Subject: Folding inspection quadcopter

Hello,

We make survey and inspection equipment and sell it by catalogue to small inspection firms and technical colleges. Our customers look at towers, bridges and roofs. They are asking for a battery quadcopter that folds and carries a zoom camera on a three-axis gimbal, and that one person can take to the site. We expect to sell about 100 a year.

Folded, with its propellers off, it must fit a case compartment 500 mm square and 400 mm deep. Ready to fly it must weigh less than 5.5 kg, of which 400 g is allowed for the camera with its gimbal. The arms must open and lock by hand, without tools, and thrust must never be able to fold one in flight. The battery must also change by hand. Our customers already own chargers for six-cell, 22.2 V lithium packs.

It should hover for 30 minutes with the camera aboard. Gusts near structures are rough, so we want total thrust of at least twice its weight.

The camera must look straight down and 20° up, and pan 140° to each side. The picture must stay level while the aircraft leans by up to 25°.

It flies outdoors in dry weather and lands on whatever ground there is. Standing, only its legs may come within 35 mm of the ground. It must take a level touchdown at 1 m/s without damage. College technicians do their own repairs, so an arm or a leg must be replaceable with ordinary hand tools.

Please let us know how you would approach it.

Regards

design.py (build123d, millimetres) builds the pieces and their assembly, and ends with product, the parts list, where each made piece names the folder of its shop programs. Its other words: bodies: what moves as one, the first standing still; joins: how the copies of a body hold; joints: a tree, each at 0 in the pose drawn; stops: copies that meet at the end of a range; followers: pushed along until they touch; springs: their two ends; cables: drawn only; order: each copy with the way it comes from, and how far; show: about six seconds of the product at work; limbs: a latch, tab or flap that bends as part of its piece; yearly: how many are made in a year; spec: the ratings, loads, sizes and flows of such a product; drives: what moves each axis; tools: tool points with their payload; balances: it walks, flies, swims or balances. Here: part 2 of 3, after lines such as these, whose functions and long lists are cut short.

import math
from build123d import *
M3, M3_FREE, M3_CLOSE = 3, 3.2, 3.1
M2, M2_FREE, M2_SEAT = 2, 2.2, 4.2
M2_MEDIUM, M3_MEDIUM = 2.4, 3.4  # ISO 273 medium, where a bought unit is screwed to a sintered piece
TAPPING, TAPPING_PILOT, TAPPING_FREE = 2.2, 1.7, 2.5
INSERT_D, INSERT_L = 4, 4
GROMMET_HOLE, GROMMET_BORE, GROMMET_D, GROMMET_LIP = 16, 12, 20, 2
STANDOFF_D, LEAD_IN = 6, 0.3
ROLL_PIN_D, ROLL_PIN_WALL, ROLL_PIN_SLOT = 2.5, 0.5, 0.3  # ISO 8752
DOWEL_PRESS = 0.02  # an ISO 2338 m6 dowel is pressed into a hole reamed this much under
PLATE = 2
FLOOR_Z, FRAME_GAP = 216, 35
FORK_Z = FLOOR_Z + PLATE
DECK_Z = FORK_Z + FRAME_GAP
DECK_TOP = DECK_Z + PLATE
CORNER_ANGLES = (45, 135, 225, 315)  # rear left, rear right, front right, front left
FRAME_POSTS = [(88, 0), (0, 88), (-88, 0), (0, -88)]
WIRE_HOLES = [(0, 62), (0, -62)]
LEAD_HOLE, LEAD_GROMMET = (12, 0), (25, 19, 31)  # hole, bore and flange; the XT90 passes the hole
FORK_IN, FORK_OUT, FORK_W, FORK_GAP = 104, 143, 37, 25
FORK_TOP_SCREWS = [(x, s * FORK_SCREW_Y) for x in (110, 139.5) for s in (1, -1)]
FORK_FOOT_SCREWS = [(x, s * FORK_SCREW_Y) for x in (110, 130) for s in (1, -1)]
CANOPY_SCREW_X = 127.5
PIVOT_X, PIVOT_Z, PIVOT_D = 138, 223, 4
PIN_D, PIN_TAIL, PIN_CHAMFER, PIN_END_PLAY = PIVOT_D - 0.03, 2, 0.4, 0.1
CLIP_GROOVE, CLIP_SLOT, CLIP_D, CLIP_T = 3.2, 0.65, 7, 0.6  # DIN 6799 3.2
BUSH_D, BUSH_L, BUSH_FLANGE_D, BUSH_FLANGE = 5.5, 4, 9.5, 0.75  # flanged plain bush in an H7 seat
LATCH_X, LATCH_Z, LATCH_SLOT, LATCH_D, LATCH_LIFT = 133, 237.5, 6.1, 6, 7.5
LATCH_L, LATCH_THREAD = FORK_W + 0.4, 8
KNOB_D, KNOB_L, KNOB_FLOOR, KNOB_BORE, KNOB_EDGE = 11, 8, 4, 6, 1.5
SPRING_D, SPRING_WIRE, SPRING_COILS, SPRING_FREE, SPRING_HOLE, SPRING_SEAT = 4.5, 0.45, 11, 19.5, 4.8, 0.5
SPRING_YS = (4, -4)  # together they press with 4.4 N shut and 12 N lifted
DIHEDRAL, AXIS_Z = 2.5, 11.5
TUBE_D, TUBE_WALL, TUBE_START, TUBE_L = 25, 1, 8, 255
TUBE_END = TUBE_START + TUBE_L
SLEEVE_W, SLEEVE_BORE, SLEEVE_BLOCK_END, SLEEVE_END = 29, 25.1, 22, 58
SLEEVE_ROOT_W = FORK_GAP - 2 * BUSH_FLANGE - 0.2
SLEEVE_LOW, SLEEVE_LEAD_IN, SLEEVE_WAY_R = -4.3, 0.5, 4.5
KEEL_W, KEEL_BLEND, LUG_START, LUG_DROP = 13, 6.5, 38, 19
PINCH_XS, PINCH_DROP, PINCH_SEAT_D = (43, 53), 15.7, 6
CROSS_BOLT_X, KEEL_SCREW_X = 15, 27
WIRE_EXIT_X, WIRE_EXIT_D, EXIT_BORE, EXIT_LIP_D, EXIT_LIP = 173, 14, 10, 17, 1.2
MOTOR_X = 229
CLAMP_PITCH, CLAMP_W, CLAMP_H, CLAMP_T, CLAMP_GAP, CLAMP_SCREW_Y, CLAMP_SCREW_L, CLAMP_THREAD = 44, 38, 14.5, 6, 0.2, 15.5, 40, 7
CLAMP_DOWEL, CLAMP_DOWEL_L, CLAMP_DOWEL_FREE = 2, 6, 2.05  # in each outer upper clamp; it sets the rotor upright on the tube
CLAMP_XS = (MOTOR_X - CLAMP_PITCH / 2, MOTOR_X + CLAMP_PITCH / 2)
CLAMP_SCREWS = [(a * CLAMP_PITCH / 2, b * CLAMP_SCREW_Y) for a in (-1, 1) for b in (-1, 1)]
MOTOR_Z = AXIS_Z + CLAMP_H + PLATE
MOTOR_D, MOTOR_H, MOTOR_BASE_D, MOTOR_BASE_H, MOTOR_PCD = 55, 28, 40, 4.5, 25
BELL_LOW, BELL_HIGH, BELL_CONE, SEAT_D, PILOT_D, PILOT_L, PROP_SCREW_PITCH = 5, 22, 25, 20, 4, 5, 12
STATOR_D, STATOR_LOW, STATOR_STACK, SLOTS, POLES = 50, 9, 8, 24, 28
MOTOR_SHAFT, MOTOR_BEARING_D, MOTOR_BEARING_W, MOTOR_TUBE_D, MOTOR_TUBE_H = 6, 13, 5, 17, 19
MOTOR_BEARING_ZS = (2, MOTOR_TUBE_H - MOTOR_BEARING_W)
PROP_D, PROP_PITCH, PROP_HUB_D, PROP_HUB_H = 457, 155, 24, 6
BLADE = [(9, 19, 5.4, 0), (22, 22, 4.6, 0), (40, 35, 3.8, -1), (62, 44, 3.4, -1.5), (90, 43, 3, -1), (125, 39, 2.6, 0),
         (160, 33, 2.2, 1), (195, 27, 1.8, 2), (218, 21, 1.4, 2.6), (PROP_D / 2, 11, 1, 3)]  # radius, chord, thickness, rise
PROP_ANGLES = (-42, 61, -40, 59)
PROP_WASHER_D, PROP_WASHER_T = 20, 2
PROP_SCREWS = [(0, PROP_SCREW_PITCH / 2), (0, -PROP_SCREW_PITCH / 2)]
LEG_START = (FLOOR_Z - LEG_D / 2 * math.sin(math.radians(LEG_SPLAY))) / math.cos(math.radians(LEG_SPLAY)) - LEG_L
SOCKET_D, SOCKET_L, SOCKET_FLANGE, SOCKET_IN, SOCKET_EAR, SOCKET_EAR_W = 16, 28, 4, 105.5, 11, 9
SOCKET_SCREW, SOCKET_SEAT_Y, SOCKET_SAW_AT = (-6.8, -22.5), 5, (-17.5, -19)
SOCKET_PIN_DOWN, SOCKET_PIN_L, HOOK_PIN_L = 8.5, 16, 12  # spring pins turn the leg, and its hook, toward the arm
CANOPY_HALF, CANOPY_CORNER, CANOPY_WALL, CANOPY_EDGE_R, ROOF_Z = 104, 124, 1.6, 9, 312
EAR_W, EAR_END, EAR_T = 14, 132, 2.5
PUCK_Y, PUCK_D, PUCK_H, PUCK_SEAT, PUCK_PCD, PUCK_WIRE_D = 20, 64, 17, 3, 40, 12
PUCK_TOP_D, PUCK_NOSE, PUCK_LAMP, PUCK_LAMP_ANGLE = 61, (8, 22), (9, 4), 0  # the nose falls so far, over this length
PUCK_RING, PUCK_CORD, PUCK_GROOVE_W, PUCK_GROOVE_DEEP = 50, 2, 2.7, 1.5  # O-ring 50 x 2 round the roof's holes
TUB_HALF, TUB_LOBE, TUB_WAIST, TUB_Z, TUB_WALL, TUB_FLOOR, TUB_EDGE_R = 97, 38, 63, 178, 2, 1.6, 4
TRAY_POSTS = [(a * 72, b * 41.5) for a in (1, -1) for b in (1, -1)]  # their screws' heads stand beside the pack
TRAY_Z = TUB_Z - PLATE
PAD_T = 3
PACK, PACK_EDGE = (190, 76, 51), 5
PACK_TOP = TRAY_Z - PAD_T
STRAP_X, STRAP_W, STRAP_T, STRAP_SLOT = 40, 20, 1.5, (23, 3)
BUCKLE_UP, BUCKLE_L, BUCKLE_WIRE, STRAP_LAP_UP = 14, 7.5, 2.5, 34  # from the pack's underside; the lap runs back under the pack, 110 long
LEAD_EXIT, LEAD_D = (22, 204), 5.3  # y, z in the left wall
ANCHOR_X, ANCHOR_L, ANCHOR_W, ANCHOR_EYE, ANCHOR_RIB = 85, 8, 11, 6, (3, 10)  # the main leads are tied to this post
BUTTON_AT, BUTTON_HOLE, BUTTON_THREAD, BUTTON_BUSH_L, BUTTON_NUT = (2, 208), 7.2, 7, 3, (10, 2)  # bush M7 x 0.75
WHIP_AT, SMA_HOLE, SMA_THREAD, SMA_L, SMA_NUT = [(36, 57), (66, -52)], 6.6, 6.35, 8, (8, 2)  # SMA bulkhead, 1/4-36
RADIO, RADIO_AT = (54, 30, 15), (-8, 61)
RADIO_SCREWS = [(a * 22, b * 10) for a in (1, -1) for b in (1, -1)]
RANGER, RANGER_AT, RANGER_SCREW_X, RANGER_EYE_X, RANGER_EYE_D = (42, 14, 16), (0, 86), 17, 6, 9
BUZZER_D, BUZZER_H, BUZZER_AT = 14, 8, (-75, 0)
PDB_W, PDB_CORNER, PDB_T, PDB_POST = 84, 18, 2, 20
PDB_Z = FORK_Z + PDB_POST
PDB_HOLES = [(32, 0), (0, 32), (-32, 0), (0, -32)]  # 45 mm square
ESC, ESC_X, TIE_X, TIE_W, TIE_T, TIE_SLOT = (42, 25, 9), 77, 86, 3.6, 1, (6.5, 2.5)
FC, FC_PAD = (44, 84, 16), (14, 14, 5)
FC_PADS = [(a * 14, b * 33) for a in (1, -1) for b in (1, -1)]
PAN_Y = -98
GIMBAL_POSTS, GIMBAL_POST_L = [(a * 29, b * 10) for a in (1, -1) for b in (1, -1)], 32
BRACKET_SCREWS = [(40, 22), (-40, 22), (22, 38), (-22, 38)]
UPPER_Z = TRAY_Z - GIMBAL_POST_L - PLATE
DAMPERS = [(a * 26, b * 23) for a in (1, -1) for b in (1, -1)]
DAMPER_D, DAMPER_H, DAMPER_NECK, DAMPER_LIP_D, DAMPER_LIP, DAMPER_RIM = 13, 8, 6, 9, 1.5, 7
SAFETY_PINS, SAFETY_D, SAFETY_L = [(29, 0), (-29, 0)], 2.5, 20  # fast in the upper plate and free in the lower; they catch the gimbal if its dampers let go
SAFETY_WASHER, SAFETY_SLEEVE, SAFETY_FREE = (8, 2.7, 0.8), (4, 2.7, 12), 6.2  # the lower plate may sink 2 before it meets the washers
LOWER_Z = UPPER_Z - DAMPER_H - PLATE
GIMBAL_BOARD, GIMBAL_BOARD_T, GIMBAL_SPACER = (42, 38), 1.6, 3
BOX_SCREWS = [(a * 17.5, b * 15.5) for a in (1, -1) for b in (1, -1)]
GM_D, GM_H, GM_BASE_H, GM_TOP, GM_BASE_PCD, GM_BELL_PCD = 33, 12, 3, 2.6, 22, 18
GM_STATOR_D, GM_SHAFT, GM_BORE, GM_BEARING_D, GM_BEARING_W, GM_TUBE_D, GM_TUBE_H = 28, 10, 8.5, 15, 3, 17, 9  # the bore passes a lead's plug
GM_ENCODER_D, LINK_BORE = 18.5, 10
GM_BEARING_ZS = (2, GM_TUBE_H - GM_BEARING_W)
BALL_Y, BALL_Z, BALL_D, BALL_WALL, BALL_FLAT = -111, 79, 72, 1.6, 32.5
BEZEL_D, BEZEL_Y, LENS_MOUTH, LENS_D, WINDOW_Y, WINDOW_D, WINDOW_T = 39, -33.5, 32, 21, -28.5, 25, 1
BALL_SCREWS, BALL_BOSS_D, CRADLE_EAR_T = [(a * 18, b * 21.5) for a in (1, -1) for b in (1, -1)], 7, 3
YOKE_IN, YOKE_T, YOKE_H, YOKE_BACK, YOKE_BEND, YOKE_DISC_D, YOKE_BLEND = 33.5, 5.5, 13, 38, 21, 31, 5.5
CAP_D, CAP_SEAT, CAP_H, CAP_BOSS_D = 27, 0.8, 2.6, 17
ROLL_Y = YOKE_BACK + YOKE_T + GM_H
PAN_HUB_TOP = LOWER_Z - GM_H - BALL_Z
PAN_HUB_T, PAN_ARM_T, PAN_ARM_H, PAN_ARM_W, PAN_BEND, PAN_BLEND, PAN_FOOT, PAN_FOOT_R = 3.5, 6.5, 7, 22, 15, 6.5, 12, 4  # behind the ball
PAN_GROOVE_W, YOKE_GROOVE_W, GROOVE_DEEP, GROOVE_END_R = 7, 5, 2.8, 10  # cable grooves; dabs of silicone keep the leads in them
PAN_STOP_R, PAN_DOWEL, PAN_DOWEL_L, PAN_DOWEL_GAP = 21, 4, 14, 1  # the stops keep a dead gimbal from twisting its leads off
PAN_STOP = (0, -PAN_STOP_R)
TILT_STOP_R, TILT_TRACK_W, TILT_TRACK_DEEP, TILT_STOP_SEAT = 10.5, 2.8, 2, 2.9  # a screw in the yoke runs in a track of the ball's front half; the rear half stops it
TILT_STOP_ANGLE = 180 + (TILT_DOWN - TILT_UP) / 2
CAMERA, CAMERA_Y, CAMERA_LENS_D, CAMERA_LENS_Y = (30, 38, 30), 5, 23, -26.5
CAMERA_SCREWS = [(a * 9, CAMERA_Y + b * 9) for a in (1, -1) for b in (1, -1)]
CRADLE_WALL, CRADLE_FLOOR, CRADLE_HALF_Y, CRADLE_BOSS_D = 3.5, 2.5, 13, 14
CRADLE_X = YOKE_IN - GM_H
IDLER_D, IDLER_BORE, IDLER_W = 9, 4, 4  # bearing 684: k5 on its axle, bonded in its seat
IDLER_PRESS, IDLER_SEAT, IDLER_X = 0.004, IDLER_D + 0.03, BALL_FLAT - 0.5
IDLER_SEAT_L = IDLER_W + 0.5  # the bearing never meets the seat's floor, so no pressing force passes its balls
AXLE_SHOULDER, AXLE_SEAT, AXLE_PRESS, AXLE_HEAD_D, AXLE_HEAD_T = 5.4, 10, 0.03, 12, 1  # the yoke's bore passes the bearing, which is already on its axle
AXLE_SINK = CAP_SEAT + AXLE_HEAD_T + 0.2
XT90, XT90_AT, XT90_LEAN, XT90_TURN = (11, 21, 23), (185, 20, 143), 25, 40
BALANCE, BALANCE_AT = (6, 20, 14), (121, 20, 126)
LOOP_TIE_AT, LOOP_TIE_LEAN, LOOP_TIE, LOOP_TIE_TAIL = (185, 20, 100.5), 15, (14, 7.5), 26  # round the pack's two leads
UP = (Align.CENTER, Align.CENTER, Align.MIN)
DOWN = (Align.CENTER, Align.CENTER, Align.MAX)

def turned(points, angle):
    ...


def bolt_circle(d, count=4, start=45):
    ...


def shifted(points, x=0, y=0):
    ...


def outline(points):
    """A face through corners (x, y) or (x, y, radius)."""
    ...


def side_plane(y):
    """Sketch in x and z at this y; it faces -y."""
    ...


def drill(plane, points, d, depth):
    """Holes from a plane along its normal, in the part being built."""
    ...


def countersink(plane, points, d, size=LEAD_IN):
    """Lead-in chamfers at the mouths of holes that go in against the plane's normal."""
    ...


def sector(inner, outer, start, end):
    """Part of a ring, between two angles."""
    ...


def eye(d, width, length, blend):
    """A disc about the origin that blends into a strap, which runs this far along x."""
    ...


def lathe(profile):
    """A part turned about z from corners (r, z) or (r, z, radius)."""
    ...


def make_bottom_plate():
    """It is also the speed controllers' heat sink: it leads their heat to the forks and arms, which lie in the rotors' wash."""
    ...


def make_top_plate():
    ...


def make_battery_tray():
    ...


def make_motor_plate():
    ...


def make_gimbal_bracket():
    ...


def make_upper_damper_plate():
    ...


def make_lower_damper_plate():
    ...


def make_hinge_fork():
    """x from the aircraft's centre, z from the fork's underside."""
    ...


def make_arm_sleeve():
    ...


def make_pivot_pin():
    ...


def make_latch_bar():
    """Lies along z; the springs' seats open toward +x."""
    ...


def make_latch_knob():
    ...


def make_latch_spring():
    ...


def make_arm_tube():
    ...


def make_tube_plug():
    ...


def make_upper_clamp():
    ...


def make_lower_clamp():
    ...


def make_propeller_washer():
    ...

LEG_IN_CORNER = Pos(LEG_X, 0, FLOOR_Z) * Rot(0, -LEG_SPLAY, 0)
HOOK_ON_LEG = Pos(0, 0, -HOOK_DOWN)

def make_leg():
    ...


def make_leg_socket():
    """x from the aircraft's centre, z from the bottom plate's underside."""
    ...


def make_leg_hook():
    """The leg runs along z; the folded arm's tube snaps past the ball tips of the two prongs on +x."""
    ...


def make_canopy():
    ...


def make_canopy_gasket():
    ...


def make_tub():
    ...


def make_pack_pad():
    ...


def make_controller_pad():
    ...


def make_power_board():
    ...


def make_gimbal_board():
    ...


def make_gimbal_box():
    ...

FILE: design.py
def pan_arm_side():
    """In y and z: thin over the ball, deep behind it."""
    y, high, rear, floor = PAN_Y - BALL_Y, PAN_HUB_TOP, ROLL_Y + PAN_ARM_T, PAN_HUB_TOP - PAN_HUB_T
    nose, low = y - GM_D / 2 - 1, high - PAN_ARM_H
    return outline([(nose, high), (rear, high, PAN_BEND + PAN_ARM_H), (rear, -PAN_FOOT), (ROLL_Y, -PAN_FOOT), (ROLL_Y, low, PAN_BEND), (y + 20, low, 8), (y + 10, floor, 8), (nose, floor)])


def pan_arm_plan():
    y = PAN_Y - BALL_Y
    return Pos(0, y) * Rot(0, 0, 90) * eye(GM_D, PAN_ARM_W, ROLL_Y + PAN_ARM_T - y, PAN_BLEND)


def pan_groove():
    y, floor, back = PAN_Y - BALL_Y, PAN_HUB_TOP - PAN_HUB_T, ROLL_Y + GROOVE_DEEP
    return outline([(y, floor), (back, floor, PAN_BEND + 3), (back, -GROOVE_END_R, GROOVE_END_R), (y, -GROOVE_END_R)])


def make_pan_arm():
    """Its dowel meets the stop screw at 167 degrees each way."""
    y, top, back = PAN_Y - BALL_Y, Plane.XY.offset(PAN_HUB_TOP), side_plane(ROLL_Y + PAN_ARM_T)
    screws = shifted(bolt_circle(GM_BELL_PCD), y=y)
    with BuildPart() as arm:
        with BuildSketch(Plane.YZ):
            add(pan_arm_side())
        extrude(amount=GM_D, both=True)
        with BuildSketch(top):
            add(pan_arm_plan())
        extrude(amount=-PAN_HUB_TOP - PAN_FOOT, mode=Mode.INTERSECT)
        fillet(arm.edges().filter_by(Axis.Y).group_by(Axis.Z)[0], PAN_FOOT_R)
        with BuildSketch(Plane.YZ):
            add(pan_groove())
        extrude(amount=PAN_GROOVE_W / 2, both=True, mode=Mode.SUBTRACT)
        drill(top, [(0, y)], LINK_BORE, -PAN_ARM_H)
        drill(top, [(0, y + PAN_STOP_R)], PAN_DOWEL - DOWEL_PRESS, -PAN_ARM_H)
        drill(top, screws, M2_FREE, -PAN_HUB_T)
        drill(top.offset(-2), screws, M2_SEAT, -PAN_ARM_H)
        drill(back, [(0, 0)], LINK_BORE, PAN_ARM_T)
        drill(back, bolt_circle(GM_BASE_PCD), M2_FREE, PAN_ARM_T)
        drill(back, bolt_circle(GM_BASE_PCD), M2_SEAT, PAN_ARM_T - CRADLE_WALL)
    return arm.part


def yoke_plan(depth, front):
    """The U from above, this far outside its inner face."""
    x, y = YOKE_IN + depth, YOKE_BACK + depth
    return outline([(x, front), (x, y, YOKE_BEND + depth), (-x, y, YOKE_BEND + depth), (-x, front)])


def yoke_eye(length):
    return eye(YOKE_DISC_D, YOKE_H, length, YOKE_BLEND)


def yoke_back():
    """In x and z: the roll motor's disc with the band on both sides."""
    with BuildSketch() as back:
        add(yoke_eye(YOKE_IN + YOKE_T + 1))
        mirror(about=Plane.YZ)
    return back.sketch


def yoke_groove():
    x, y = YOKE_IN + GROOVE_DEEP, YOKE_BACK + GROOVE_DEEP
    return outline([(x, -GROOVE_END_R, GROOVE_END_R), (x, y, YOKE_BEND + GROOVE_DEEP), (-GROOVE_END_R, y, GROOVE_END_R), (-GROOVE_END_R, -GROOVE_END_R)])


def make_yoke():
    out, rear = YOKE_IN + YOKE_T, YOKE_BACK + YOKE_T
    back, drive, idle = side_plane(rear), Plane.YZ.offset(out), Plane.YZ.offset(-out)
    stop = turned([(TILT_STOP_R, 0)], TILT_STOP_ANGLE)
    with BuildPart() as yoke:
        with BuildSketch(Plane.YZ):
            add(yoke_eye(rear))
        extrude(amount=out, both=True)
        with BuildSketch(back):
            add(yoke_back())
        extrude(amount=2 * YOKE_T)
        with BuildSketch():
            add(yoke_plan(YOKE_T, -YOKE_DISC_D))
            add(yoke_plan(0, -YOKE_DISC_D), mode=Mode.SUBTRACT)
        extrude(amount=YOKE_DISC_D, both=True, mode=Mode.INTERSECT)
        with BuildSketch():
            add(yoke_groove())
        extrude(amount=YOKE_GROOVE_W / 2, both=True, mode=Mode.SUBTRACT)
        for face, inward in ((back, 1), (drive, -1)):
            drill(face, [(0, 0)], LINK_BORE, inward * YOKE_T)
            drill(face, bolt_circle(GM_BELL_PCD), M2_FREE, inward * YOKE_T)
        drill(drive, [(0, 0)], CAP_D + 0.5, -CAP_SEAT)
        drill(drive, bolt_circle(GM_BELL_PCD), M2_SEAT, 2 - YOKE_T)
        drill(idle, [(0, 0)], CAP_D + 0.5, CAP_SEAT)
        drill(idle, [(0, 0)], AXLE_SEAT, YOKE_T)
        drill(idle, [(0, 0)], AXLE_HEAD_D + 0.6, AXLE_SINK)
        drill(idle, stop, M2, YOKE_T)
        drill(idle, stop, M2_SEAT, TILT_STOP_SEAT)
    return yoke.part


def make_side_cap():
    r, boss, step = CAP_D / 2, CAP_BOSS_D / 2, CAP_SEAT + 0.8
    return lathe([(0, 0), (r, 0), (r, step, 0.7), (boss + 1, step), (boss, CAP_H, 1), (0, CAP_H)])


def tilt_axle_profile():
    """z from the face under the head, toward the ball."""
    seat = YOKE_T - AXLE_SINK
    shoulder = seat + YOKE_IN - IDLER_X
    r, j, end = (AXLE_SEAT + AXLE_PRESS) / 2, (IDLER_BORE + IDLER_PRESS) / 2, shoulder + IDLER_W + 0.5
    return [(0, -AXLE_HEAD_T), (AXLE_HEAD_D / 2, -AXLE_HEAD_T), (AXLE_HEAD_D / 2, 0), (r, 0), (r, seat - 0.4), (r - 0.4, seat), (AXLE_SHOULDER / 2, seat),
            (AXLE_SHOULDER / 2, shoulder), (j, shoulder), (j, end - 0.4), (j - 0.4, end), (0, end)]


def make_tilt_axle():
    return lathe(tilt_axle_profile())


def make_camera_cradle():
    low, inner, face = -CAMERA[2] / 2 - CRADLE_FLOOR, CRADLE_X - CRADLE_WALL, IDLER_X
    with BuildPart() as cradle:
        with Locations((0, CAMERA_Y / 2, low)):
            Box(2 * CRADLE_X, 2 * CRADLE_HALF_Y + CAMERA_Y, CRADLE_FLOOR, align=UP)
        for side in (1, -1):
            with BuildSketch(Plane.YZ.offset(side * inner)):
                add(outline([(-CRADLE_HALF_Y, low), (CRADLE_HALF_Y, low), (CRADLE_HALF_Y, -low, 5), (-CRADLE_HALF_Y, -low, 5)]))
            extrude(amount=side * CRADLE_WALL)
        with BuildSketch(Plane.XZ):  # ears between the ball's halves
            with Locations(*BALL_SCREWS):
                Circle(BALL_BOSS_D / 2)
            with GridLocations(2 * CRADLE_X - CRADLE_WALL, BALL_SCREWS[0][1] - low, 2, 2):
                Rectangle(CRADLE_WALL, BALL_SCREWS[0][1] + low)
            with Locations(*BALL_SCREWS):
                Circle(TAPPING_FREE / 2, mode=Mode.SUBTRACT)
        extrude(amount=CRADLE_EAR_T / 2, both=True)
        with BuildSketch(Plane.YZ.offset(-CRADLE_X)):
            Circle(CRADLE_BOSS_D / 2)
        extrude(amount=CRADLE_X - face)
        drill(Plane.YZ.offset(-face), [(0, 0)], IDLER_SEAT, IDLER_SEAT_L)
        countersink(Plane.YZ.offset(-face).reverse(), [(0, 0)], IDLER_SEAT)
        drill(Plane.YZ.offset(-face), [(0, 0)], IDLER_D - 1.2, face - inner)
        drill(Plane.YZ.offset(-CRADLE_X), bolt_circle(GM_BASE_PCD), 4.6, CRADLE_WALL)  # the driver reaches the motor's screws through these
        drill(Plane.YZ.offset(inner), bolt_circle(GM_BASE_PCD), M2_FREE, CRADLE_WALL)
        drill(Plane.YZ.offset(inner), [(0, 0)], LINK_BORE, CRADLE_WALL)
        drill(Plane.XY.offset(low), CAMERA_SCREWS, M2_MEDIUM, CRADLE_FLOOR)
    return cradle.part


def ball_half(side):
    """The front (-1) or rear (1) half of the ball, with the bosses of its screws."""
    r = BALL_D / 2
    with BuildPart() as half:
        Sphere(r, rotation=(90, 0, 0))
        Box(2 * BALL_FLAT, BALL_D + 1, BALL_D + 1, mode=Mode.INTERSECT)
        with BuildPart(mode=Mode.SUBTRACT):
            Sphere(r - BALL_WALL, rotation=(90, 0, 0))
            Box(2 * (BALL_FLAT - BALL_WALL), BALL_D, BALL_D, mode=Mode.INTERSECT)
        split(bisect_by=Plane.XZ, keep=Keep.BOTTOM if side > 0 else Keep.TOP)
        with BuildPart():
            with BuildSketch(side_plane(side * CRADLE_EAR_T / 2)):
                with Locations(*BALL_SCREWS):
                    Circle(BALL_BOSS_D / 2)
            extrude(amount=-side * r)
            Sphere(r - BALL_WALL / 2, rotation=(90, 0, 0), mode=Mode.INTERSECT)
        drill(Plane.YZ.offset(CRADLE_X + 3), [(0, 0)], GM_D + 1.5, r)
        drill(Plane.YZ.offset(-CRADLE_X - 3), [(0, 0)], CRADLE_BOSS_D + 0.6, -r)
    return half.part


def make_ball_front():
    with BuildPart() as front:
        add(ball_half(-1))
        with BuildSketch():  # the bezel round the lens
            add(outline([(LENS_D / 2, WINDOW_Y), (BEZEL_D / 2 + 0.5, WINDOW_Y), (BEZEL_D / 2 + 0.5, WINDOW_Y - 1.5), (BEZEL_D / 2 - 1.5, BEZEL_Y, 1.5), (LENS_D / 2, BEZEL_Y)]))
        revolve(axis=Axis.Y)
        with BuildSketch():
            add(outline([(0, WINDOW_Y), (LENS_D / 2, WINDOW_Y), (LENS_D / 2, WINDOW_Y - 1), (LENS_MOUTH / 2 - 1, BEZEL_Y + 2), (LENS_MOUTH / 2, BEZEL_Y), (LENS_MOUTH / 2, -BALL_D), (0, -BALL_D)]))
        revolve(axis=Axis.Y, mode=Mode.SUBTRACT)
        with BuildSketch(side_plane(WINDOW_Y)):  # the window's seat
            Circle(WINDOW_D / 2 + 1.6)
            Circle(WINDOW_D / 2 + 0.3, mode=Mode.SUBTRACT)
        extrude(amount=-WINDOW_T)
        for wall, half, depth, mode in ((1.2, 90, TILT_TRACK_DEEP + 1.2, Mode.ADD), (0, 91, TILT_TRACK_DEEP, Mode.SUBTRACT)):  # the stop screw's track, in a pad; it is open to the rear half
            with BuildSketch(Plane.YZ.offset(-BALL_FLAT)):
                add(sector(TILT_STOP_R - TILT_TRACK_W / 2 - wall, TILT_STOP_R + TILT_TRACK_W / 2 + wall, 180 - half, 180 + half))
            extrude(amount=depth, mode=mode)
        drill(side_plane(-CRADLE_EAR_T / 2), BALL_SCREWS, TAPPING_PILOT, 9)
    return front.part


def make_ball_rear():
    with BuildPart() as rear:
        add(ball_half(1))
        drill(side_plane(0), BALL_SCREWS, TAPPING_FREE, -BALL_D)
        drill(side_plane(CRADLE_EAR_T / 2 + 3), BALL_SCREWS, 4.7, -BALL_D)
    return rear.part


# ---------------------------------------------------------------- bought: drives

def make_ring(d, bore, length):
    with BuildPart() as ring:
        with BuildSketch():
            Circle(d / 2)
            Circle(bore / 2, mode=Mode.SUBTRACT)
        extrude(amount=length)
    return ring.part


def make_stator(d, bore, low, stack, slots, coil):
    """A lamination stack with its pole shoes, and a coil on each tooth."""
    root = bore / 2 + (d - bore) / 6
    pitch = 2 * root * math.tan(math.pi / slots)
    with BuildPart() as stator:
        with BuildSketch(Plane.XY.offset(low)):
            Circle(d / 2)
            Circle(d / 2 - 1, mode=Mode.SUBTRACT)
            with PolarLocations(d / 2, slots, 180 / slots):
                Rectangle(3, 1, mode=Mode.SUBTRACT)
            Circle(root + 0.5)
            Circle(bore / 2, mode=Mode.SUBTRACT)
        extrude(amount=stack)
        with BuildSketch(Plane.XY.offset(low - coil)):
            tooth = [(root, -pitch / 2 + 0.2), (d / 2 - 0.9, -pitch / 2 - 0.3), (d / 2 - 0.9, pitch / 2 + 0.3), (root, pitch / 2 - 0.2)]
            add([outline(turned(tooth, k * 360 / slots)) for k in range(slots)])
        extrude(amount=stack + 2 * coil)
    return stator.part


def make_motor_base():
    with BuildPart() as base:
        Cylinder(MOTOR_BASE_D / 2, MOTOR_BASE_H, align=UP)
        Cylinder(MOTOR_TUBE_D / 2, MOTOR_TUBE_H, align=UP)
        drill(Plane.XY, [(0, 0)], MOTOR_BEARING_D - 1.5, MOTOR_TUBE_H)
        drill(Plane.XY, [(0, 0)], MOTOR_BEARING_D, MOTOR_BEARING_ZS[0] + MOTOR_BEARING_W)
        drill(Plane.XY.offset(MOTOR_BEARING_ZS[1]), [(0, 0)], MOTOR_BEARING_D, MOTOR_BEARING_W)
        drill(Plane.XY, bolt_circle(MOTOR_PCD), M3, MOTOR_BASE_H)
        drill(Plane.XY, bolt_circle(MOTOR_PCD + 3, start=0), 6, MOTOR_BASE_H)
        drill(Plane.XY.offset(1), bolt_circle(MOTOR_BASE_D, 8, 22.5), 7, MOTOR_BASE_H)  # air slots between the ribs of its rim
    return base.part


def make_motor_stator():
    return make_stator(STATOR_D, MOTOR_TUBE_D, STATOR_LOW, STATOR_STACK, SLOTS, 2.8)


def make_motor_bell():
    r, shaft, top = MOTOR_D / 2, MOTOR_SHAFT / 2 - 0.01, MOTOR_H + PILOT_L
    with BuildPart() as bell:
        add(lathe([(0, 0.5), (shaft, 0.5), (shaft, MOTOR_TUBE_H), (shaft + 0.8, MOTOR_TUBE_H), (shaft + 0.8, BELL_HIGH - 1), (SEAT_D / 2, BELL_HIGH - 1), (SEAT_D / 2 + 1, BELL_CONE - 1.5),
                   (r - 1, BELL_HIGH - 1.2), (r - 1, BELL_LOW), (r, BELL_LOW), (r, BELL_HIGH, 0.8), (SEAT_D / 2, BELL_CONE), (SEAT_D / 2, MOTOR_H),
                   (PILOT_D / 2, MOTOR_H), (PILOT_D / 2, top - 0.4), (PILOT_D / 2 - 0.4, top), (0, top)]))
        with BuildSketch(Plane.XY.offset(BELL_HIGH - 2)):  # air windows
            add([outline(turned([(13, -4, 1.5), (23.5, -9, 1.5), (23.5, 9, 1.5), (13, 4, 1.5)], 60 * k)) for k in range(6)])
        extrude(amount=BELL_CONE, mode=Mode.SUBTRACT)
        drill(Plane.XY.offset(MOTOR_H), PROP_SCREWS, M3, -6)
    return bell.part


def make_motor_magnets():
    r = MOTOR_D / 2 - 1
    with BuildPart() as magnets:
        with BuildSketch(Plane.XY.offset(STATOR_LOW - 1)):
            Circle(r)
            Circle(STATOR_D / 2 + 0.3, mode=Mode.SUBTRACT)
            with PolarLocations(STATOR_D / 2, POLES):
                Rectangle(2.2, 1, mode=Mode.SUBTRACT)
        extrude(amount=STATOR_STACK + 2)
    return magnets.part


def make_propeller(hand):
    """hand is 1 if it turns anticlockwise from above."""
    with BuildPart() as blade:
        for r, chord, thick, rise in BLADE:
            twist = min(math.degrees(math.atan(PROP_PITCH / (2 * math.pi * r))), 0.5 * (r - BLADE[0][0]), 22)
            nose, tail = hand * 0.4 * chord, -hand * 0.6 * chord
            arch = min(0.04 * chord, 0.1 * (r - BLADE[0][0]))
            foil = [(tail, 0), (tail * 0.5, arch * 0.8 + thick * 0.3), (nose * 0.2, arch + thick / 2), (nose * 0.8, arch * 0.4 + thick * 0.33), (nose, 0),
                    (nose * 0.8, arch * 0.4 - thick * 0.33), (nose * 0.2, arch - thick / 2), (tail * 0.5, arch * 0.8 - thick * 0.3), (tail, -0.3)]
            with BuildSketch(Plane.YZ.offset(r)):
                with BuildLine():
                    curve = Spline(*shifted(turned(foil, hand * twist), y=PROP_HUB_H / 2 + rise))
                    Line(curve @ 1, curve @ 0)
                make_face()
        loft()
    with BuildPart() as propeller:
        Cylinder(PROP_HUB_D / 2, PROP_HUB_H, align=UP)
        with PolarLocations(0, 2):
            add(blade.part)
        drill(Plane.XY, [(0, 0)], PILOT_D + 0.05, PROP_HUB_H)
        drill(Plane.XY, PROP_SCREWS, M3_FREE, PROP_HUB_H)
    return propeller.part


def make_gimbal_motor_base():
    with BuildPart() as base:
        Cylinder(GM_D / 2, GM_BASE_H, align=UP)
        Cylinder(GM_TUBE_D / 2, GM_TUBE_H, align=UP)
        drill(Plane.XY, [(0, 0)], GM_BEARING_D, GM_TUBE_H)
        drill(Plane.XY, [(0, 0)], GM_ENCODER_D, GM_BEARING_ZS[0] - 0.4)
        drill(Plane.XY, bolt_circle(GM_BASE_PCD), M2, GM_BASE_H)
    return base.part


def make_gimbal_motor_stator():
    return make_stator(GM_STATOR_D, GM_TUBE_D, GM_BASE_H + 1.5, 3.5, 12, 0.9)


def make_gimbal_motor_bell():
    r, shaft = GM_D / 2, GM_SHAFT / 2 - 0.01
    with BuildPart() as bell:
        add(lathe([(GM_BORE / 2, 0.5), (shaft, 0.5), (shaft, GM_H - GM_TOP), (GM_STATOR_D / 2 + 0.3, GM_H - GM_TOP), (GM_STATOR_D / 2 + 0.3, GM_BASE_H + 0.4),
                   (r, GM_BASE_H + 0.4), (r, GM_H, 0.6), (GM_BORE / 2, GM_H, 0.6)]))
        drill(Plane.XY.offset(GM_H), bolt_circle(GM_BELL_PCD), M2, -GM_TOP)
    return bell.part


# ---------------------------------------------------------------- bought: electrics

def make_case(size, edge, holes=(), d=M3, depth=5):
    """A cased unit that stands on z = 0, with tapped holes from below."""
    with BuildPart() as case:
        Box(*size, align=UP)
        fillet(case.edges().filter_by(Axis.Z), edge)
        if holes:
            drill(Plane.XY, holes, d, depth)
    return case.part


def make_pack():
    with BuildPart() as pack:
        Box(*PACK, align=DOWN)
        fillet(pack.edges(), PACK_EDGE)
    return pack.part


def buckle_bars():
    """y and z of the buckle's two bars, from the tray's top."""
    low = -PLATE - PAD_T - PACK[2]
    return [(-PACK[1] / 2 - STRAP_T - BUCKLE_WIRE / 2, low + BUCKLE_UP + up) for up in (0, BUCKLE_L)]


def make_strap():
    """z from the tray's top. One end is sewn round the buckle; the other goes through it and laps back under the pack."""
    y, low = PACK[1] / 2, -PLATE - PAD_T - PACK[2]
    band = lambda t: outline([(-y - t, low - t, PACK_EDGE + t), (y + t, low - t, PACK_EDGE + t), (y + t, t, 0.2 + t), (-y - t, t, 0.2 + t)])
    lower, upper = buckle_bars()
    with BuildPart() as strap:
        with BuildSketch(Plane.YZ):
            add(band(2 * STRAP_T))
            add(outline([(-2 * y, -8), (0, -8), (0, low + STRAP_LAP_UP), (2 * y, low + STRAP_LAP_UP), (2 * y, y), (-2 * y, y)]), mode=Mode.SUBTRACT)
            add(band(STRAP_T))
            add(band(0), mode=Mode.SUBTRACT)
            with Locations(lower):
                Rectangle(2 * PACK_EDGE, BUCKLE_L, align=(Align.CENTER, Align.MIN), mode=Mode.SUBTRACT)
            with Locations(lower, upper):
                Circle(BUCKLE_WIRE / 2 + STRAP_T - 0.1)
                Circle(BUCKLE_WIRE / 2, mode=Mode.SUBTRACT)
        extrude(amount=STRAP_W / 2, both=True)
    return strap.part


def make_buckle():
    """A wire ring about its middle, in x and z."""
    with BuildPart() as buckle:
        with BuildSketch(Plane.XZ, mode=Mode.PRIVATE) as ring:
            RectangleRounded(STRAP_W + 3 * BUCKLE_WIRE, BUCKLE_L, BUCKLE_WIRE)
        with BuildSketch(Plane.YZ):
            with Locations((0, BUCKLE_L / 2)):
                Circle(BUCKLE_WIRE / 2)
        sweep(path=ring.sketch.wire())
    return buckle.part


def make_xt90(pins):
    """One half of the main plug, from the mating face at z = 0 to its lead cover."""
    with BuildPart() as plug:
        Box(*XT90, align=UP)
        chamfer(plug.edges().filter_by(Axis.Z).group_by(Axis.Y)[0], 3)
        with BuildSketch():
            RectangleRounded(XT90[0] - 3, XT90[1] - 4, 3)
            if pins:
                offset(amount=0.02)
        extrude(amount=-8 if pins else 8, mode=Mode.ADD if pins else Mode.SUBTRACT)
    return plug.part


def make_puck():
    r, (fall, run) = PUCK_D / 2, PUCK_NOSE
    with BuildPart() as puck:
        add(lathe([(0, 0), (r, 0, 1), (r, PUCK_H / 3), (PUCK_TOP_D / 2, PUCK_H, 2), (0, PUCK_H)]))
        with BuildSketch(Plane.YZ):  # the top falls toward the nose
            add(outline([(-r, PUCK_H - fall), (run - r, PUCK_H, 30), (0, PUCK_H), (0, 2 * PUCK_H), (-r, 2 * PUCK_H)]))
        extrude(amount=r, both=True, mode=Mode.SUBTRACT)
        add(make_puck_lamp(), mode=Mode.SUBTRACT)
        drill(Plane.XY, bolt_circle(PUCK_PCD), M3, 6)
    return puck.part


def make_puck_lamp():
    """The status lamp's window in the puck's rim."""
    r, half = PUCK_D / 2, math.degrees(PUCK_LAMP[0] / PUCK_D)
    with BuildPart(mode=Mode.PRIVATE) as lamp:
        with BuildSketch(Plane.XY.offset(1.2)):
            add(sector(r - 2, r + 0.3, PUCK_LAMP_ANGLE - half, PUCK_LAMP_ANGLE + half))
        extrude(amount=PUCK_LAMP[1])
    return lamp.part


def make_rangefinder():
    with BuildPart() as ranger:
        add(make_case(RANGER, 3, [(RANGER_SCREW_X, 0), (-RANGER_SCREW_X, 0)], depth=6))
        with Locations((RANGER_EYE_X, 0, 0), (-RANGER_EYE_X, 0, 0)):
            Cylinder(RANGER_EYE_D / 2, TUB_FLOOR, align=DOWN)
    return ranger.part


def make_camera_block():
    with BuildPart() as camera:
        with Locations((0, CAMERA_Y, 0)):
            Box(*CAMERA)
        chamfer(camera.edges().filter_by(Axis.Y), 2)
        with BuildSketch(Plane.XZ):
            Circle(CAMERA_LENS_D / 2)
        extrude(amount=-CAMERA_LENS_Y)
        drill(side_plane(CAMERA_LENS_Y), [(0, 0)], CAMERA_LENS_D - 5, -2)
        with Locations((0, CAMERA_LENS_Y + 12.5, 0)):  # the front lens
            Sphere(12)
        drill(Plane.XY.offset(-CAMERA[2] / 2), CAMERA_SCREWS, M2, 4.5)
    return camera.part


def make_whip(drop, lean, length, d, tip):
    """A whip with its SMA bulkhead through z = 0; it leans toward +x from its knuckle."""
    with BuildPart() as whip:
        add(lathe([(0, -drop), (4, -drop), (4, -2), (4.6, -2), (4.6, 0), (SMA_THREAD / 2, 0), (SMA_THREAD / 2, SMA_L), (0, SMA_L)]))
        with Locations((0, 0, -drop)):
            Sphere(4.3)
        end = [(0, -length), (tip / 2, -length, 2.5), (tip / 2, 13 - length), (d / 2, 18 - length)] if tip > d else [(0, -length), (d / 2, -length, 2.5)]
        with Locations(Pos(0, 0, -drop) * Rot(0, -lean, 0)):
            add(lathe([*end, (d / 2, 0), (0, 0)]))
    return whip.part


def make_panel_nut(d, flats, thick):
    with BuildPart() as nut:
        with BuildSketch():
            RegularPolygon(flats / 2, 6, major_radius=False)
            Circle(d / 2, mode=Mode.SUBTRACT)
        extrude(amount=thick)
    return nut.part


def make_button():
    """Panel face at z = 0, body below; its threaded bush comes through the wall from inside."""
    r = BUTTON_THREAD / 2
    return lathe([(0, -14), (4.75, -14), (4.75, -TUB_WALL), (r, -TUB_WALL), (r, BUTTON_BUSH_L), (2.8, BUTTON_BUSH_L), (2.8, BUTTON_BUSH_L + 2.5, 1), (0, BUTTON_BUSH_L + 2.5)])


# ---------------------------------------------------------------- bought: hardware

def make_screw(d, length, head, socket):
    """head: its corners (r, z) from the bearing face up."""
    with BuildPart() as screw:
        add(lathe([(0, -length), (0.38 * d, -length), (d / 2, 0.12 * d - length), (d / 2, 0), *head, (0, head[-1][1])]))
        with BuildSketch(Plane.XY.offset(head[-1][1])):
            RegularPolygon(socket / 2, 6, major_radius=False)
        extrude(amount=-0.55 * head[-1][1], mode=Mode.SUBTRACT)
    return screw.part


def make_button_screw(length):
    return make_screw(M3, length, [(2.85, 0), (2.85, 0.25), (2.4, 0.95), (1.3, 1.65)], 2)


def make_cap_screw(d, length):
    r, socket = {M2: (1.9, 1.5), SAFETY_D: (2.25, 2), M3: (2.75, 2.5)}[d]
    return make_screw(d, length, [(r, 0), (r, 0.9 * d), (r - 0.1 * d, d)], socket)


def make_tapping_screw(length):
    return lathe([(0, -length), (0.2, -length), (TAPPING / 2, 1.8 - length), (TAPPING / 2, 0), (2.1, 0), (2.1, 1.05), (1.4, 1.8), (0, 1.8)])

def make_lock_nut(d):
    flats, hexagon, high = {SAFETY_D: (5, 2, 2.75), M3: (5.5, 2.4, 4)}[d]
    with BuildPart() as nut:
        with BuildSketch():
            RegularPolygon(flats / 2, 6, major_radius=False)
        extrude(amount=hexagon)
        with Locations((0, 0, hexagon)):
            Cone(flats / 2 - 0.15, 0.4 * flats, high - hexagon, align=UP)
        drill(Plane.XY, [(0, 0)], d, high)
    return nut.part


def make_dowel(d, length):
    r, edge = d / 2, d / 10
    return lathe([(0, 0), (r - edge, 0), (r, edge), (r, length - edge), (r - edge, length), (0, length)])


def make_spring_pin(length):
    """About its middle."""
    with BuildPart() as pin:
        Cylinder(ROLL_PIN_D / 2, length)
        chamfer(pin.edges().filter_by(GeomType.CIRCLE), ROLL_PIN_WALL / 2)
        Cylinder(ROLL_PIN_D / 2 - ROLL_PIN_WALL, length, mode=Mode.SUBTRACT)
        Box(ROLL_PIN_SLOT, ROLL_PIN_D, length, align=(Align.CENTER, Align.MAX, Align.CENTER), mode=Mode.SUBTRACT)
    return pin.part


def make_hinge_bush():
    """The flange's underside at z = 0, the body below."""
    bore, r, low = PIVOT_D / 2, BUSH_D / 2, BUSH_FLANGE - BUSH_L
    return lathe([(bore, low), (r - LEAD_IN, low), (r, low + 0.5), (r, 0), (BUSH_FLANGE_D / 2, 0), (BUSH_FLANGE_D / 2, BUSH_FLANGE, 0.15), (bore + 0.2, BUSH_FLANGE), (bore, BUSH_FLANGE - 0.2)])


def make_insert():
    return lathe([(M3 / 2, -INSERT_L), (INSERT_D / 2, -INSERT_L), (INSERT_D / 2, 0), (M3 / 2, 0)])


def make_e_clip():
    with BuildPart() as clip:
        with BuildSketch():
            Circle(CLIP_D / 2)
            Circle(CLIP_GROOVE / 2, mode=Mode.SUBTRACT)
            Rectangle(CLIP_D, 2.7, align=(Align.MIN, Align.CENTER), mode=Mode.SUBTRACT)
        extrude(amount=CLIP_T)
    return clip.part


def make_grommet(hole_d, bore_d, flange_d):
    r, hole, bore = flange_d / 2, hole_d / 2, bore_d / 2
    low = -PLATE - GROMMET_LIP
    return lathe([(bore, low, 0.4), (r, low, 0.8), (r, -PLATE, 0.8), (hole, -PLATE), (hole, 0), (r, 0, 0.8), (r, GROMMET_LIP, 0.8), (bore, GROMMET_LIP, 0.4)])


def make_tube_grommet():
    """As it sits in the arm tube's wall, bent to it; the tube's axis is x."""
    outside, inside = TUBE_D / 2, TUBE_D / 2 - TUBE_WALL
    with BuildPart() as grommet:
        for d, low, high in ((EXIT_LIP_D, outside, outside + EXIT_LIP), (WIRE_EXIT_D, inside, outside), (EXIT_LIP_D - 1, inside - EXIT_LIP, inside)):
            with BuildPart():
                with BuildSketch(Plane.YZ):
                    Circle(high)
                    Circle(low, mode=Mode.SUBTRACT)
                extrude(amount=d, both=True)
                Cylinder(d / 2, TUBE_D, align=UP, mode=Mode.INTERSECT)
        drill(Plane.XY, [(0, 0)], EXIT_BORE, TUBE_D)
    return grommet.part


def make_puck_ring():
    with BuildPart() as ring:
        Torus((PUCK_RING + PUCK_CORD) / 2, PUCK_CORD / 2)
    return ring.part


def make_damper():
    h, neck, lip = DAMPER_H / 2, DAMPER_NECK / 2, DAMPER_LIP_D / 2
    upper = [(DAMPER_D / 2, h, 2.2), (neck, h), (neck, h + PLATE), (lip, h + PLATE), (lip - 1, h + PLATE + DAMPER_LIP), (1.5, h + PLATE + DAMPER_LIP), (1.5, h - 1.2), (DAMPER_D / 2 - 1.2, h - 1.2, 1)]
    return lathe(upper + [(p[0], -p[1], *p[2:]) for p in upper[::-1]])


def make_cable_tie(width, low, high, tail=0):
    y = width / 2
    band = lambda t: outline([(-y - t, low - t, t), (y + t, low - t, t), (y + t, high + t, t), (-y - t, high + t, t)])
    with BuildPart() as tie:
        with BuildSketch(Plane.YZ):
            add(band(TIE_T))
            add(band(0), mode=Mode.SUBTRACT)
        extrude(amount=TIE_W / 2, both=True)
        with Locations((0, 0, high + TIE_T)):
            Box(6, 6, 4, align=UP)
            if tail:
                Box(TIE_W, TIE_T, tail, align=UP)
    return tie.part


# ---------------------------------------------------------------- places

def on(frames, *places):
    return [frame * place for frame in frames for place in places]


def down(points, z):
    """Places of screws that go down, their heads on z."""
    return [Pos(*p[:2], z) for p in points]


def up(points, z):
    return [Pos(*p[:2], z) * Rot(180, 0, 0) for p in points]


TO_X, TO_Y, TO_MINUS_Y = Rot(0, 90, 0), Rot(-90, 0, 0), Rot(90, 0, 0)
CORNERS = [Rot(0, 0, angle) for angle in CORNER_ANGLES]
ARMS = on(CORNERS, Pos(PIVOT_X, 0, PIVOT_Z) * Rot(0, -DIHEDRAL, 0))
MOTORS = on(ARMS, Pos(MOTOR_X, 0, MOTOR_Z))
ROTORS = [motor * Rot(0, 0, blade - corner) for motor, blade, corner in zip(MOTORS, PROP_ANGLES, CORNER_ANGLES)]
LEGS = on(CORNERS, LEG_IN_CORNER)
MOUNT, BALL = Pos(0, PAN_Y, 0), Pos(0, BALL_Y, BALL_Z)
GIMBAL_MOTORS = [MOUNT * Pos(0, 0, LOWER_Z) * Rot(180, 0, 0), BALL * Pos(0, ROLL_Y, 0) * TO_MINUS_Y, BALL * Pos(CRADLE_X, 0, 0) * TO_X]  # pan, roll, tilt
MAIN_PLUG = Pos(XT90_AT) * Rot(0, -XT90_LEAN, 0) * Rot(0, 0, XT90_TURN)
SAFETY_LOW = UPPER_Z - SAFETY_SLEEVE[2] - SAFETY_WASHER[2]
BALANCE_PLUG = Pos(BALANCE_AT) * Rot(0, -30, 0) * Rot(0, 0, XT90_TURN) * Pos(0, 0, -BALANCE[2] / 2)

if __name__ == "__main__":
    def copies(piece, places):
        return [place * piece for place in places]

    button6, button8, button12 = map(make_button_screw, (6, 8, 12))
    m2x4, m2x5, m2x6, m2x8 = (make_cap_screw(M2, length) for length in (4, 5, 6, 8))
    lock_nut, standoff, tapping = make_lock_nut(M3), make_ring(STANDOFF_D, M3, FRAME_GAP), make_tapping_screw(13)
    pan_motor, roll_motor, tilt_motor = GIMBAL_MOTORS
    assembly = Compound(children=[
        Pos(0, 0, FLOOR_Z) * make_bottom_plate(),  # Bottom plate-1
        Pos(0, 0, DECK_Z) * make_top_plate(),  # Top plate-1
        *copies(make_hinge_fork(), on(CORNERS, Pos(0, 0, FORK_Z))),  # Hinge fork
        *copies(button8, on(CORNERS, *down(FORK_TOP_SCREWS, DECK_TOP))),  # Fork top screw
        *copies(button12, on(CORNERS, *up(FORK_FOOT_SCREWS, FLOOR_Z - SOCKET_FLANGE))),  # Fork foot screw
        *copies(standoff, down(FRAME_POSTS, FORK_Z) + down(TRAY_POSTS, FLOOR_Z - FRAME_GAP)),  # Standoff
        *copies(button8, up(FRAME_POSTS, FLOOR_Z) + down(TRAY_POSTS, FORK_Z) + down(FRAME_POSTS, DECK_TOP)),  # Standoff screw
        *copies(make_grommet(GROMMET_HOLE, GROMMET_BORE, GROMMET_D), down(WIRE_HOLES, FORK_Z) + down(WIRE_HOLES, DECK_TOP) + [Pos(TUB_HALF, *LEAD_EXIT) * TO_X]),  # Grommet
        Pos(*LEAD_HOLE, FORK_Z) * make_grommet(*LEAD_GROMMET),  # Lead grommet-1
        *copies(make_pivot_pin(), on(CORNERS, Pos(PIVOT_X, 0, PIVOT_Z) * TO_Y)),  # Pivot pin
        *copies(make_e_clip(), on(CORNERS, *[Pos(PIVOT_X, s * (FORK_W / 2 + PIN_END_PLAY), PIVOT_Z) * Rot(-90 * s, 0, 180) for s in (1, -1)])),  # Pivot clip
        *copies(make_hinge_bush(), on(ARMS, Pos(0, SLEEVE_ROOT_W / 2, 0) * TO_Y, Pos(0, -SLEEVE_ROOT_W / 2, 0) * TO_MINUS_Y)),  # Hinge bush
        *copies(make_latch_bar(), on(CORNERS, Pos(LATCH_X, 0, LATCH_Z) * TO_Y * Rot(0, 0, -90))),  # Latch bar
        *copies(make_latch_knob(), on(CORNERS, Pos(LATCH_X, LATCH_L / 2, LATCH_Z) * TO_Y, Pos(LATCH_X, -LATCH_L / 2, LATCH_Z) * TO_MINUS_Y)),  # Latch knob
        *copies(make_cap_screw(M3, 10), on(CORNERS, Pos(LATCH_X, LATCH_L / 2 + KNOB_FLOOR, LATCH_Z) * TO_Y, Pos(LATCH_X, -LATCH_L / 2 - KNOB_FLOOR, LATCH_Z) * TO_MINUS_Y)),  # Knob screw
        *copies(make_latch_spring(), on(CORNERS, *[Pos(LATCH_X, y, LATCH_Z + SPRING_SEAT) for y in SPRING_YS])),  # Latch spring
        *copies(make_arm_sleeve(), ARMS),  # Arm sleeve
        *copies(make_arm_tube(), on(ARMS, Pos(0, 0, AXIS_Z))),  # Arm tube
        *copies(make_tube_grommet(), on(ARMS, Pos(WIRE_EXIT_X, 0, AXIS_Z))),  # Tube grommet
        *copies(make_cap_screw(M3, 12), on(ARMS, *[Pos(x, KEEL_W / 2, AXIS_Z - PINCH_DROP) * TO_Y for x in PINCH_XS])),  # Pinch screw
        *copies(make_button_screw(35), on(ARMS, Pos(CROSS_BOLT_X, SLEEVE_W / 2, AXIS_Z) * TO_Y)),  # Cross bolt
        *copies(lock_nut, on(ARMS, Pos(CROSS_BOLT_X, -SLEEVE_W / 2, AXIS_Z) * TO_MINUS_Y)),  # Cross bolt nut
        *copies(button6, on(ARMS, *up([(KEEL_SCREW_X, 0)], SLEEVE_LOW))),  # Keel screw
        *copies(make_tube_plug(), on(ARMS, Pos(TUBE_END, 0, AXIS_Z) * TO_X)),  # Tube plug
        *copies(make_upper_clamp(), on(ARMS, *[Pos(x, 0, AXIS_Z) for x in CLAMP_XS])),  # Upper clamp
        *copies(make_dowel(CLAMP_DOWEL, CLAMP_DOWEL_L), on(ARMS, Pos(CLAMP_XS[1], 0, AXIS_Z + CLAMP_H - CLAMP_DOWEL_L))),  # Clamp dowel
        *copies(make_lower_clamp(), on(ARMS, *[Pos(x, 0, AXIS_Z) * Rot(180, 0, 0) for x in CLAMP_XS])),  # Lower clamp
        *copies(make_motor_plate(), on(MOTORS, Pos(0, 0, -PLATE))),  # Motor plate
        *copies(make_cap_screw(M3, CLAMP_SCREW_L), on(MOTORS, *down(CLAMP_SCREWS, 0))),  # Clamp screw
        *copies(lock_nut, on(MOTORS, *up(CLAMP_SCREWS, -PLATE - 2 * CLAMP_H))),  # Clamp nut
        *copies(button6, on(MOTORS, *up(bolt_circle(MOTOR_PCD), -PLATE))),  # Motor screw
        *copies(make_motor_base(), MOTORS),  # Motor base
        *copies(make_motor_stator(), MOTORS),  # Motor stator
        *copies(make_ring(MOTOR_BEARING_D, MOTOR_SHAFT, MOTOR_BEARING_W), on(MOTORS, *[Pos(0, 0, z) for z in MOTOR_BEARING_ZS])),  # Motor bearing
        *copies(make_motor_bell(), ROTORS),  # Motor bell
        *copies(make_motor_magnets(), ROTORS),  # Motor magnets
        *copies(make_ring(MOTOR_SHAFT + 2.5, MOTOR_SHAFT - 0.02, 0.8), on(ROTORS, Pos(0, 0, MOTOR_BEARING_ZS[0] - 0.85))),  # Motor retaining ring
        *copies(make_propeller(1), on(ROTORS[0::2], Pos(0, 0, MOTOR_H))),  # Propeller CCW
        *copies(make_propeller(-1), on(ROTORS[1::2], Pos(0, 0, MOTOR_H))),  # Propeller CW
        *copies(make_propeller_washer(), on(ROTORS, Pos(0, 0, MOTOR_H + PROP_HUB_H))),  # Propeller washer
        *copies(button12, on(ROTORS, *down(PROP_SCREWS, MOTOR_H + PROP_HUB_H + PROP_WASHER_T))),  # Propeller screw
        *copies(make_leg_socket(), on(CORNERS, Pos(0, 0, FLOOR_Z))),  # Leg socket
        *copies(make_leg(), on(LEGS, Pos(0, 0, -LEG_START))),  # Leg
        *copies(make_button_screw(10), on(LEGS, Pos(SOCKET_SCREW[0], -SOCKET_SEAT_Y, SOCKET_SCREW[1]) * TO_MINUS_Y)),  # Leg screw
        *copies(make_spring_pin(SOCKET_PIN_L), on(LEGS, Pos(0, 0, -SOCKET_PIN_DOWN) * TO_Y)),  # Leg pin
        *copies(make_leg_hook(), on(LEGS, HOOK_ON_LEG)),  # Leg hook
        *copies(make_spring_pin(HOOK_PIN_L), on(LEGS, HOOK_ON_LEG * TO_Y)),  # Hook pin
        *copies(make_case(ESC, 2), on(CORNERS, Pos(ESC_X, 0, FORK_Z))),  # Speed controller
        *copies(make_cable_tie(ESC[1], -PLATE, ESC[2]), on(CORNERS, Pos(TIE_X, 0, FORK_Z))),  # Cable tie
        *copies(make_ring(STANDOFF_D, M3, PDB_POST), down(PDB_HOLES, FORK_Z)),  # Board spacer
        *copies(button8, up(PDB_HOLES, FLOOR_Z) + down(PDB_HOLES, PDB_Z + PDB_T)),  # Board screw
        Pos(0, 0, PDB_Z) * make_power_board(),  # Power board-1
        *copies(make_controller_pad(), down(FC_PADS, DECK_TOP)),  # Controller pad
        Pos(0, 0, DECK_TOP + FC_PAD[2]) * make_case(FC, 4),  # Flight controller-1
        Pos(0, 0, DECK_TOP) * make_canopy_gasket(),  # Canopy gasket-1
        Location() * make_canopy(),  # Canopy-1
        *copies(button8, on(CORNERS, Pos(CANOPY_SCREW_X, 0, DECK_TOP + EAR_T))),  # Canopy screw
        Pos(0, PUCK_Y, ROOF_Z + PUCK_SEAT) * make_puck(),  # Satellite puck-1
        Pos(0, PUCK_Y, ROOF_Z + PUCK_SEAT) * make_puck_lamp(),  # Puck lamp-1
        Pos(0, PUCK_Y, ROOF_Z + PUCK_SEAT - PUCK_GROOVE_DEEP + PUCK_CORD / 2) * make_puck_ring(),  # Puck ring-1
        *copies(button8, up(shifted(bolt_circle(PUCK_PCD), y=PUCK_Y), ROOF_Z - CANOPY_WALL)),  # Puck screw
        Location() * make_tub(),  # Tub-1
        Pos(ANCHOR_X, *LEAD_EXIT) * make_cable_tie(ANCHOR_W, -ANCHOR_EYE, LEAD_D / 2),  # Lead tie-1
        *copies(make_insert(), up(shifted(BRACKET_SCREWS, y=PAN_Y), TUB_Z)),  # Tub insert
        Pos(*RADIO_AT, TUB_Z + TUB_FLOOR) * make_case(RADIO, 2, RADIO_SCREWS, depth=6),  # Radio unit-1
        Pos(*RANGER_AT, TUB_Z + TUB_FLOOR) * make_rangefinder(),  # Rangefinder-1
        *copies(button6, up(shifted(RADIO_SCREWS, *RADIO_AT) + shifted([(RANGER_SCREW_X, 0), (-RANGER_SCREW_X, 0)], *RANGER_AT), TUB_Z)),  # Unit screw
        Pos(*BUZZER_AT, TUB_Z + TUB_FLOOR) * lathe([(1, 0), (BUZZER_D / 2, 0), (BUZZER_D / 2, BUZZER_H), (0, BUZZER_H), (0, 2), (1, 2)]),  # Buzzer-1
        Pos(TUB_HALF, *BUTTON_AT) * TO_X * make_button(),  # Arming button-1
        Pos(TUB_HALF, *BUTTON_AT) * TO_X * make_panel_nut(BUTTON_THREAD, *BUTTON_NUT),  # Button nut-1
        Pos(*WHIP_AT[0], TUB_Z) * make_whip(24, 49, 134, 7, 7),  # Long antenna-1
        Pos(*WHIP_AT[1], TUB_Z) * make_whip(22, 21, 68, 4.5, 11),  # Short antenna-1
        *copies(make_panel_nut(SMA_THREAD, *SMA_NUT), down(WHIP_AT, TUB_Z + TUB_FLOOR)),  # Antenna nut
        Pos(0, 0, TRAY_Z) * make_battery_tray(),  # Battery tray-1
        *copies(button12, up(TRAY_POSTS, TRAY_Z)),  # Tray screw
        Pos(0, 0, PACK_TOP) * make_pack_pad(),  # Pack pad-1
        Pos(0, 0, PACK_TOP) * make_pack(),  # Battery pack-1
        *copies(make_strap(), down([(STRAP_X, 0), (-STRAP_X, 0)], TUB_Z)),  # Pack strap
        *copies(make_buckle(), [Pos(x, buckle_bars()[0][0], TUB_Z + buckle_bars()[0][1] + BUCKLE_L / 2) for x in (STRAP_X, -STRAP_X)]),  # Strap buckle
        MAIN_PLUG * make_xt90(True),  # Main plug-1
        MAIN_PLUG * Rot(0, 180, 0) * make_xt90(False),  # Pack socket-1
        BALANCE_PLUG * make_case(BALANCE, 0.5),  # Balance plug-1
        Pos(LOOP_TIE_AT) * Rot(0, 180 - LOOP_TIE_LEAN, 0) * make_cable_tie(LOOP_TIE[0], -LOOP_TIE[1] / 2, LOOP_TIE[1] / 2, LOOP_TIE_TAIL),  # Loop tie-1
        MOUNT * Pos(0, 0, TRAY_Z) * make_gimbal_bracket(),  # Gimbal bracket-1
        *copies(button6, on([MOUNT], *up(BRACKET_SCREWS, TRAY_Z))),  # Bracket screw
        *copies(make_ring(STANDOFF_D, M3, GIMBAL_POST_L), on([MOUNT], *down(GIMBAL_POSTS, UPPER_Z + PLATE))),  # Gimbal post
        *copies(button8, on([MOUNT], *up(GIMBAL_POSTS, UPPER_Z), *down(GIMBAL_POSTS, TUB_Z))),  # Post screw
        MOUNT * Pos(0, 0, UPPER_Z) * make_upper_damper_plate(),  # Upper damper plate-1
        MOUNT * Pos(0, 0, LOWER_Z) * make_lower_damper_plate(),  # Lower damper plate-1
        MOUNT * up([PAN_STOP], LOWER_Z)[0] * make_cap_screw(M3, 8),  # Pan stop screw-1
        MOUNT * Pos(*PAN_STOP, LOWER_Z + PLATE) * lock_nut,  # Pan stop nut-1
        *copies(make_damper(), on([MOUNT], *down(DAMPERS, UPPER_Z - DAMPER_H / 2))),  # Damper
        *copies(make_cap_screw(SAFETY_D, SAFETY_L), on([MOUNT], *up(SAFETY_PINS, SAFETY_LOW))),  # Safety pin
        *copies(make_ring(*SAFETY_WASHER), on([MOUNT], *down(SAFETY_PINS, SAFETY_LOW))),  # Safety washer
        *copies(make_ring(*SAFETY_SLEEVE), on([MOUNT], *up(SAFETY_PINS, UPPER_Z))),  # Safety sleeve
        *copies(make_lock_nut(SAFETY_D), on([MOUNT], *down(SAFETY_PINS, UPPER_Z + PLATE))),  # Safety nut
        *copies(make_ring(5, 2.7, GIMBAL_SPACER), on([MOUNT], *down(BOX_SCREWS, UPPER_Z + PLATE))),  # Nylon spacer
        MOUNT * Pos(0, 0, UPPER_Z + PLATE + GIMBAL_SPACER) * make_gimbal_board(),  # Gimbal board-1
        MOUNT * Pos(0, 0, UPPER_Z + PLATE) * make_gimbal_box(),  # Gimbal box-1
        *copies(tapping, on([MOUNT], *up(BOX_SCREWS, UPPER_Z))),  # Box screw
        *copies(make_gimbal_motor_base(), GIMBAL_MOTORS),  # Gimbal motor base
        *copies(make_gimbal_motor_stator(), GIMBAL_MOTORS),  # Gimbal motor stator
        *copies(make_ring(GM_BEARING_D, GM_SHAFT, GM_BEARING_W), on(GIMBAL_MOTORS, *[Pos(0, 0, z) for z in GM_BEARING_ZS])),  # Gimbal motor bearing
        *copies(make_ring(GM_ENCODER_D, GM_SHAFT + 1, GM_BEARING_ZS[0] - 0.8), on(GIMBAL_MOTORS, Pos(0, 0, 0.4))),  # Gimbal motor encoder
        *copies(make_gimbal_motor_bell(), GIMBAL_MOTORS),  # Gimbal motor bell
        *copies(m2x5, on([pan_motor], *up(bolt_circle(GM_BASE_PCD), -PLATE))),  # Gimbal screw 5
        *copies(m2x8, on([roll_motor], *down(bolt_circle(GM_BELL_PCD), GM_H + YOKE_T))),  # Gimbal screw 8
        *copies(m2x4, on([pan_motor, tilt_motor], *down(bolt_circle(GM_BELL_PCD), GM_H + 2))),  # Gimbal screw 4
        *copies(m2x6, on([roll_motor, tilt_motor], *up(bolt_circle(GM_BASE_PCD), -CRADLE_WALL))),  # Gimbal screw 6
        BALL * make_pan_arm(),  # Pan arm-1
        MOUNT * Pos(0, PAN_STOP_R, LOWER_Z - PAN_DOWEL_GAP - PAN_DOWEL_L) * make_dowel(PAN_DOWEL, PAN_DOWEL_L),  # Pan dowel-1
        BALL * make_yoke(),  # Yoke-1
        BALL * Pos(TILT_STOP_SEAT - YOKE_IN - YOKE_T, *turned([(TILT_STOP_R, 0)], TILT_STOP_ANGLE)[0]) * Rot(0, -90, 0) * m2x5,  # Tilt stop screw-1
        *copies(make_side_cap(), [BALL * Pos(s * (YOKE_IN + YOKE_T - CAP_SEAT), 0, 0) * Rot(0, 90 * s, 0) for s in (1, -1)]),  # Side cap
        BALL * Pos(AXLE_SINK - YOKE_IN - YOKE_T, 0, 0) * TO_X * make_tilt_axle(),  # Tilt axle-1
        BALL * Pos(-IDLER_X, 0, 0) * TO_X * make_ring(IDLER_D, 5.7, IDLER_W),  # Idler outer ring-1
        BALL * Pos(-IDLER_X, 0, 0) * TO_X * make_ring(5.6, IDLER_BORE, IDLER_W),  # Idler inner ring-1
        BALL * make_camera_cradle(),  # Camera cradle-1
        BALL * make_camera_block(),  # Camera block-1
        *copies(m2x6, on([BALL], *up(CAMERA_SCREWS, -CAMERA[2] / 2 - CRADLE_FLOOR))),  # Camera screw
        BALL * make_ball_front(),  # Ball front-1
        BALL * make_ball_rear(),  # Ball rear-1
        BALL * Pos(0, WINDOW_Y, 0) * TO_Y * lathe([(0, 0), (WINDOW_D / 2, 0), (WINDOW_D / 2, WINDOW_T), (0, WINDOW_T)]),  # Lens window-1
        *copies(tapping, [BALL * Pos(x, CRADLE_EAR_T / 2 + 3, z) * TO_Y for x, z in BALL_SCREWS]),  # Ball screw
    ])


# ---------------------------------------------------------------- product

def made(name, material, finish, **more):
    return {name: {"folder": name.lower().replace(" ", "_"), "material": material, "finish": finish, **more}}


def bought(name, what, material=None, finish=None, grams=None, **more):
    return {name: {"bought": what, **{k: v for k, v in dict(material=material, finish=finish, grams=grams).items() if v}, **more}}


def tapped(points, d, z0, z1):
    return [{"male": False, "d": d, "pitch": {M2: 0.4, M3: 0.5}[d], "from": [x, y, z0], "to": [x, y, z1]} for x, y in points]
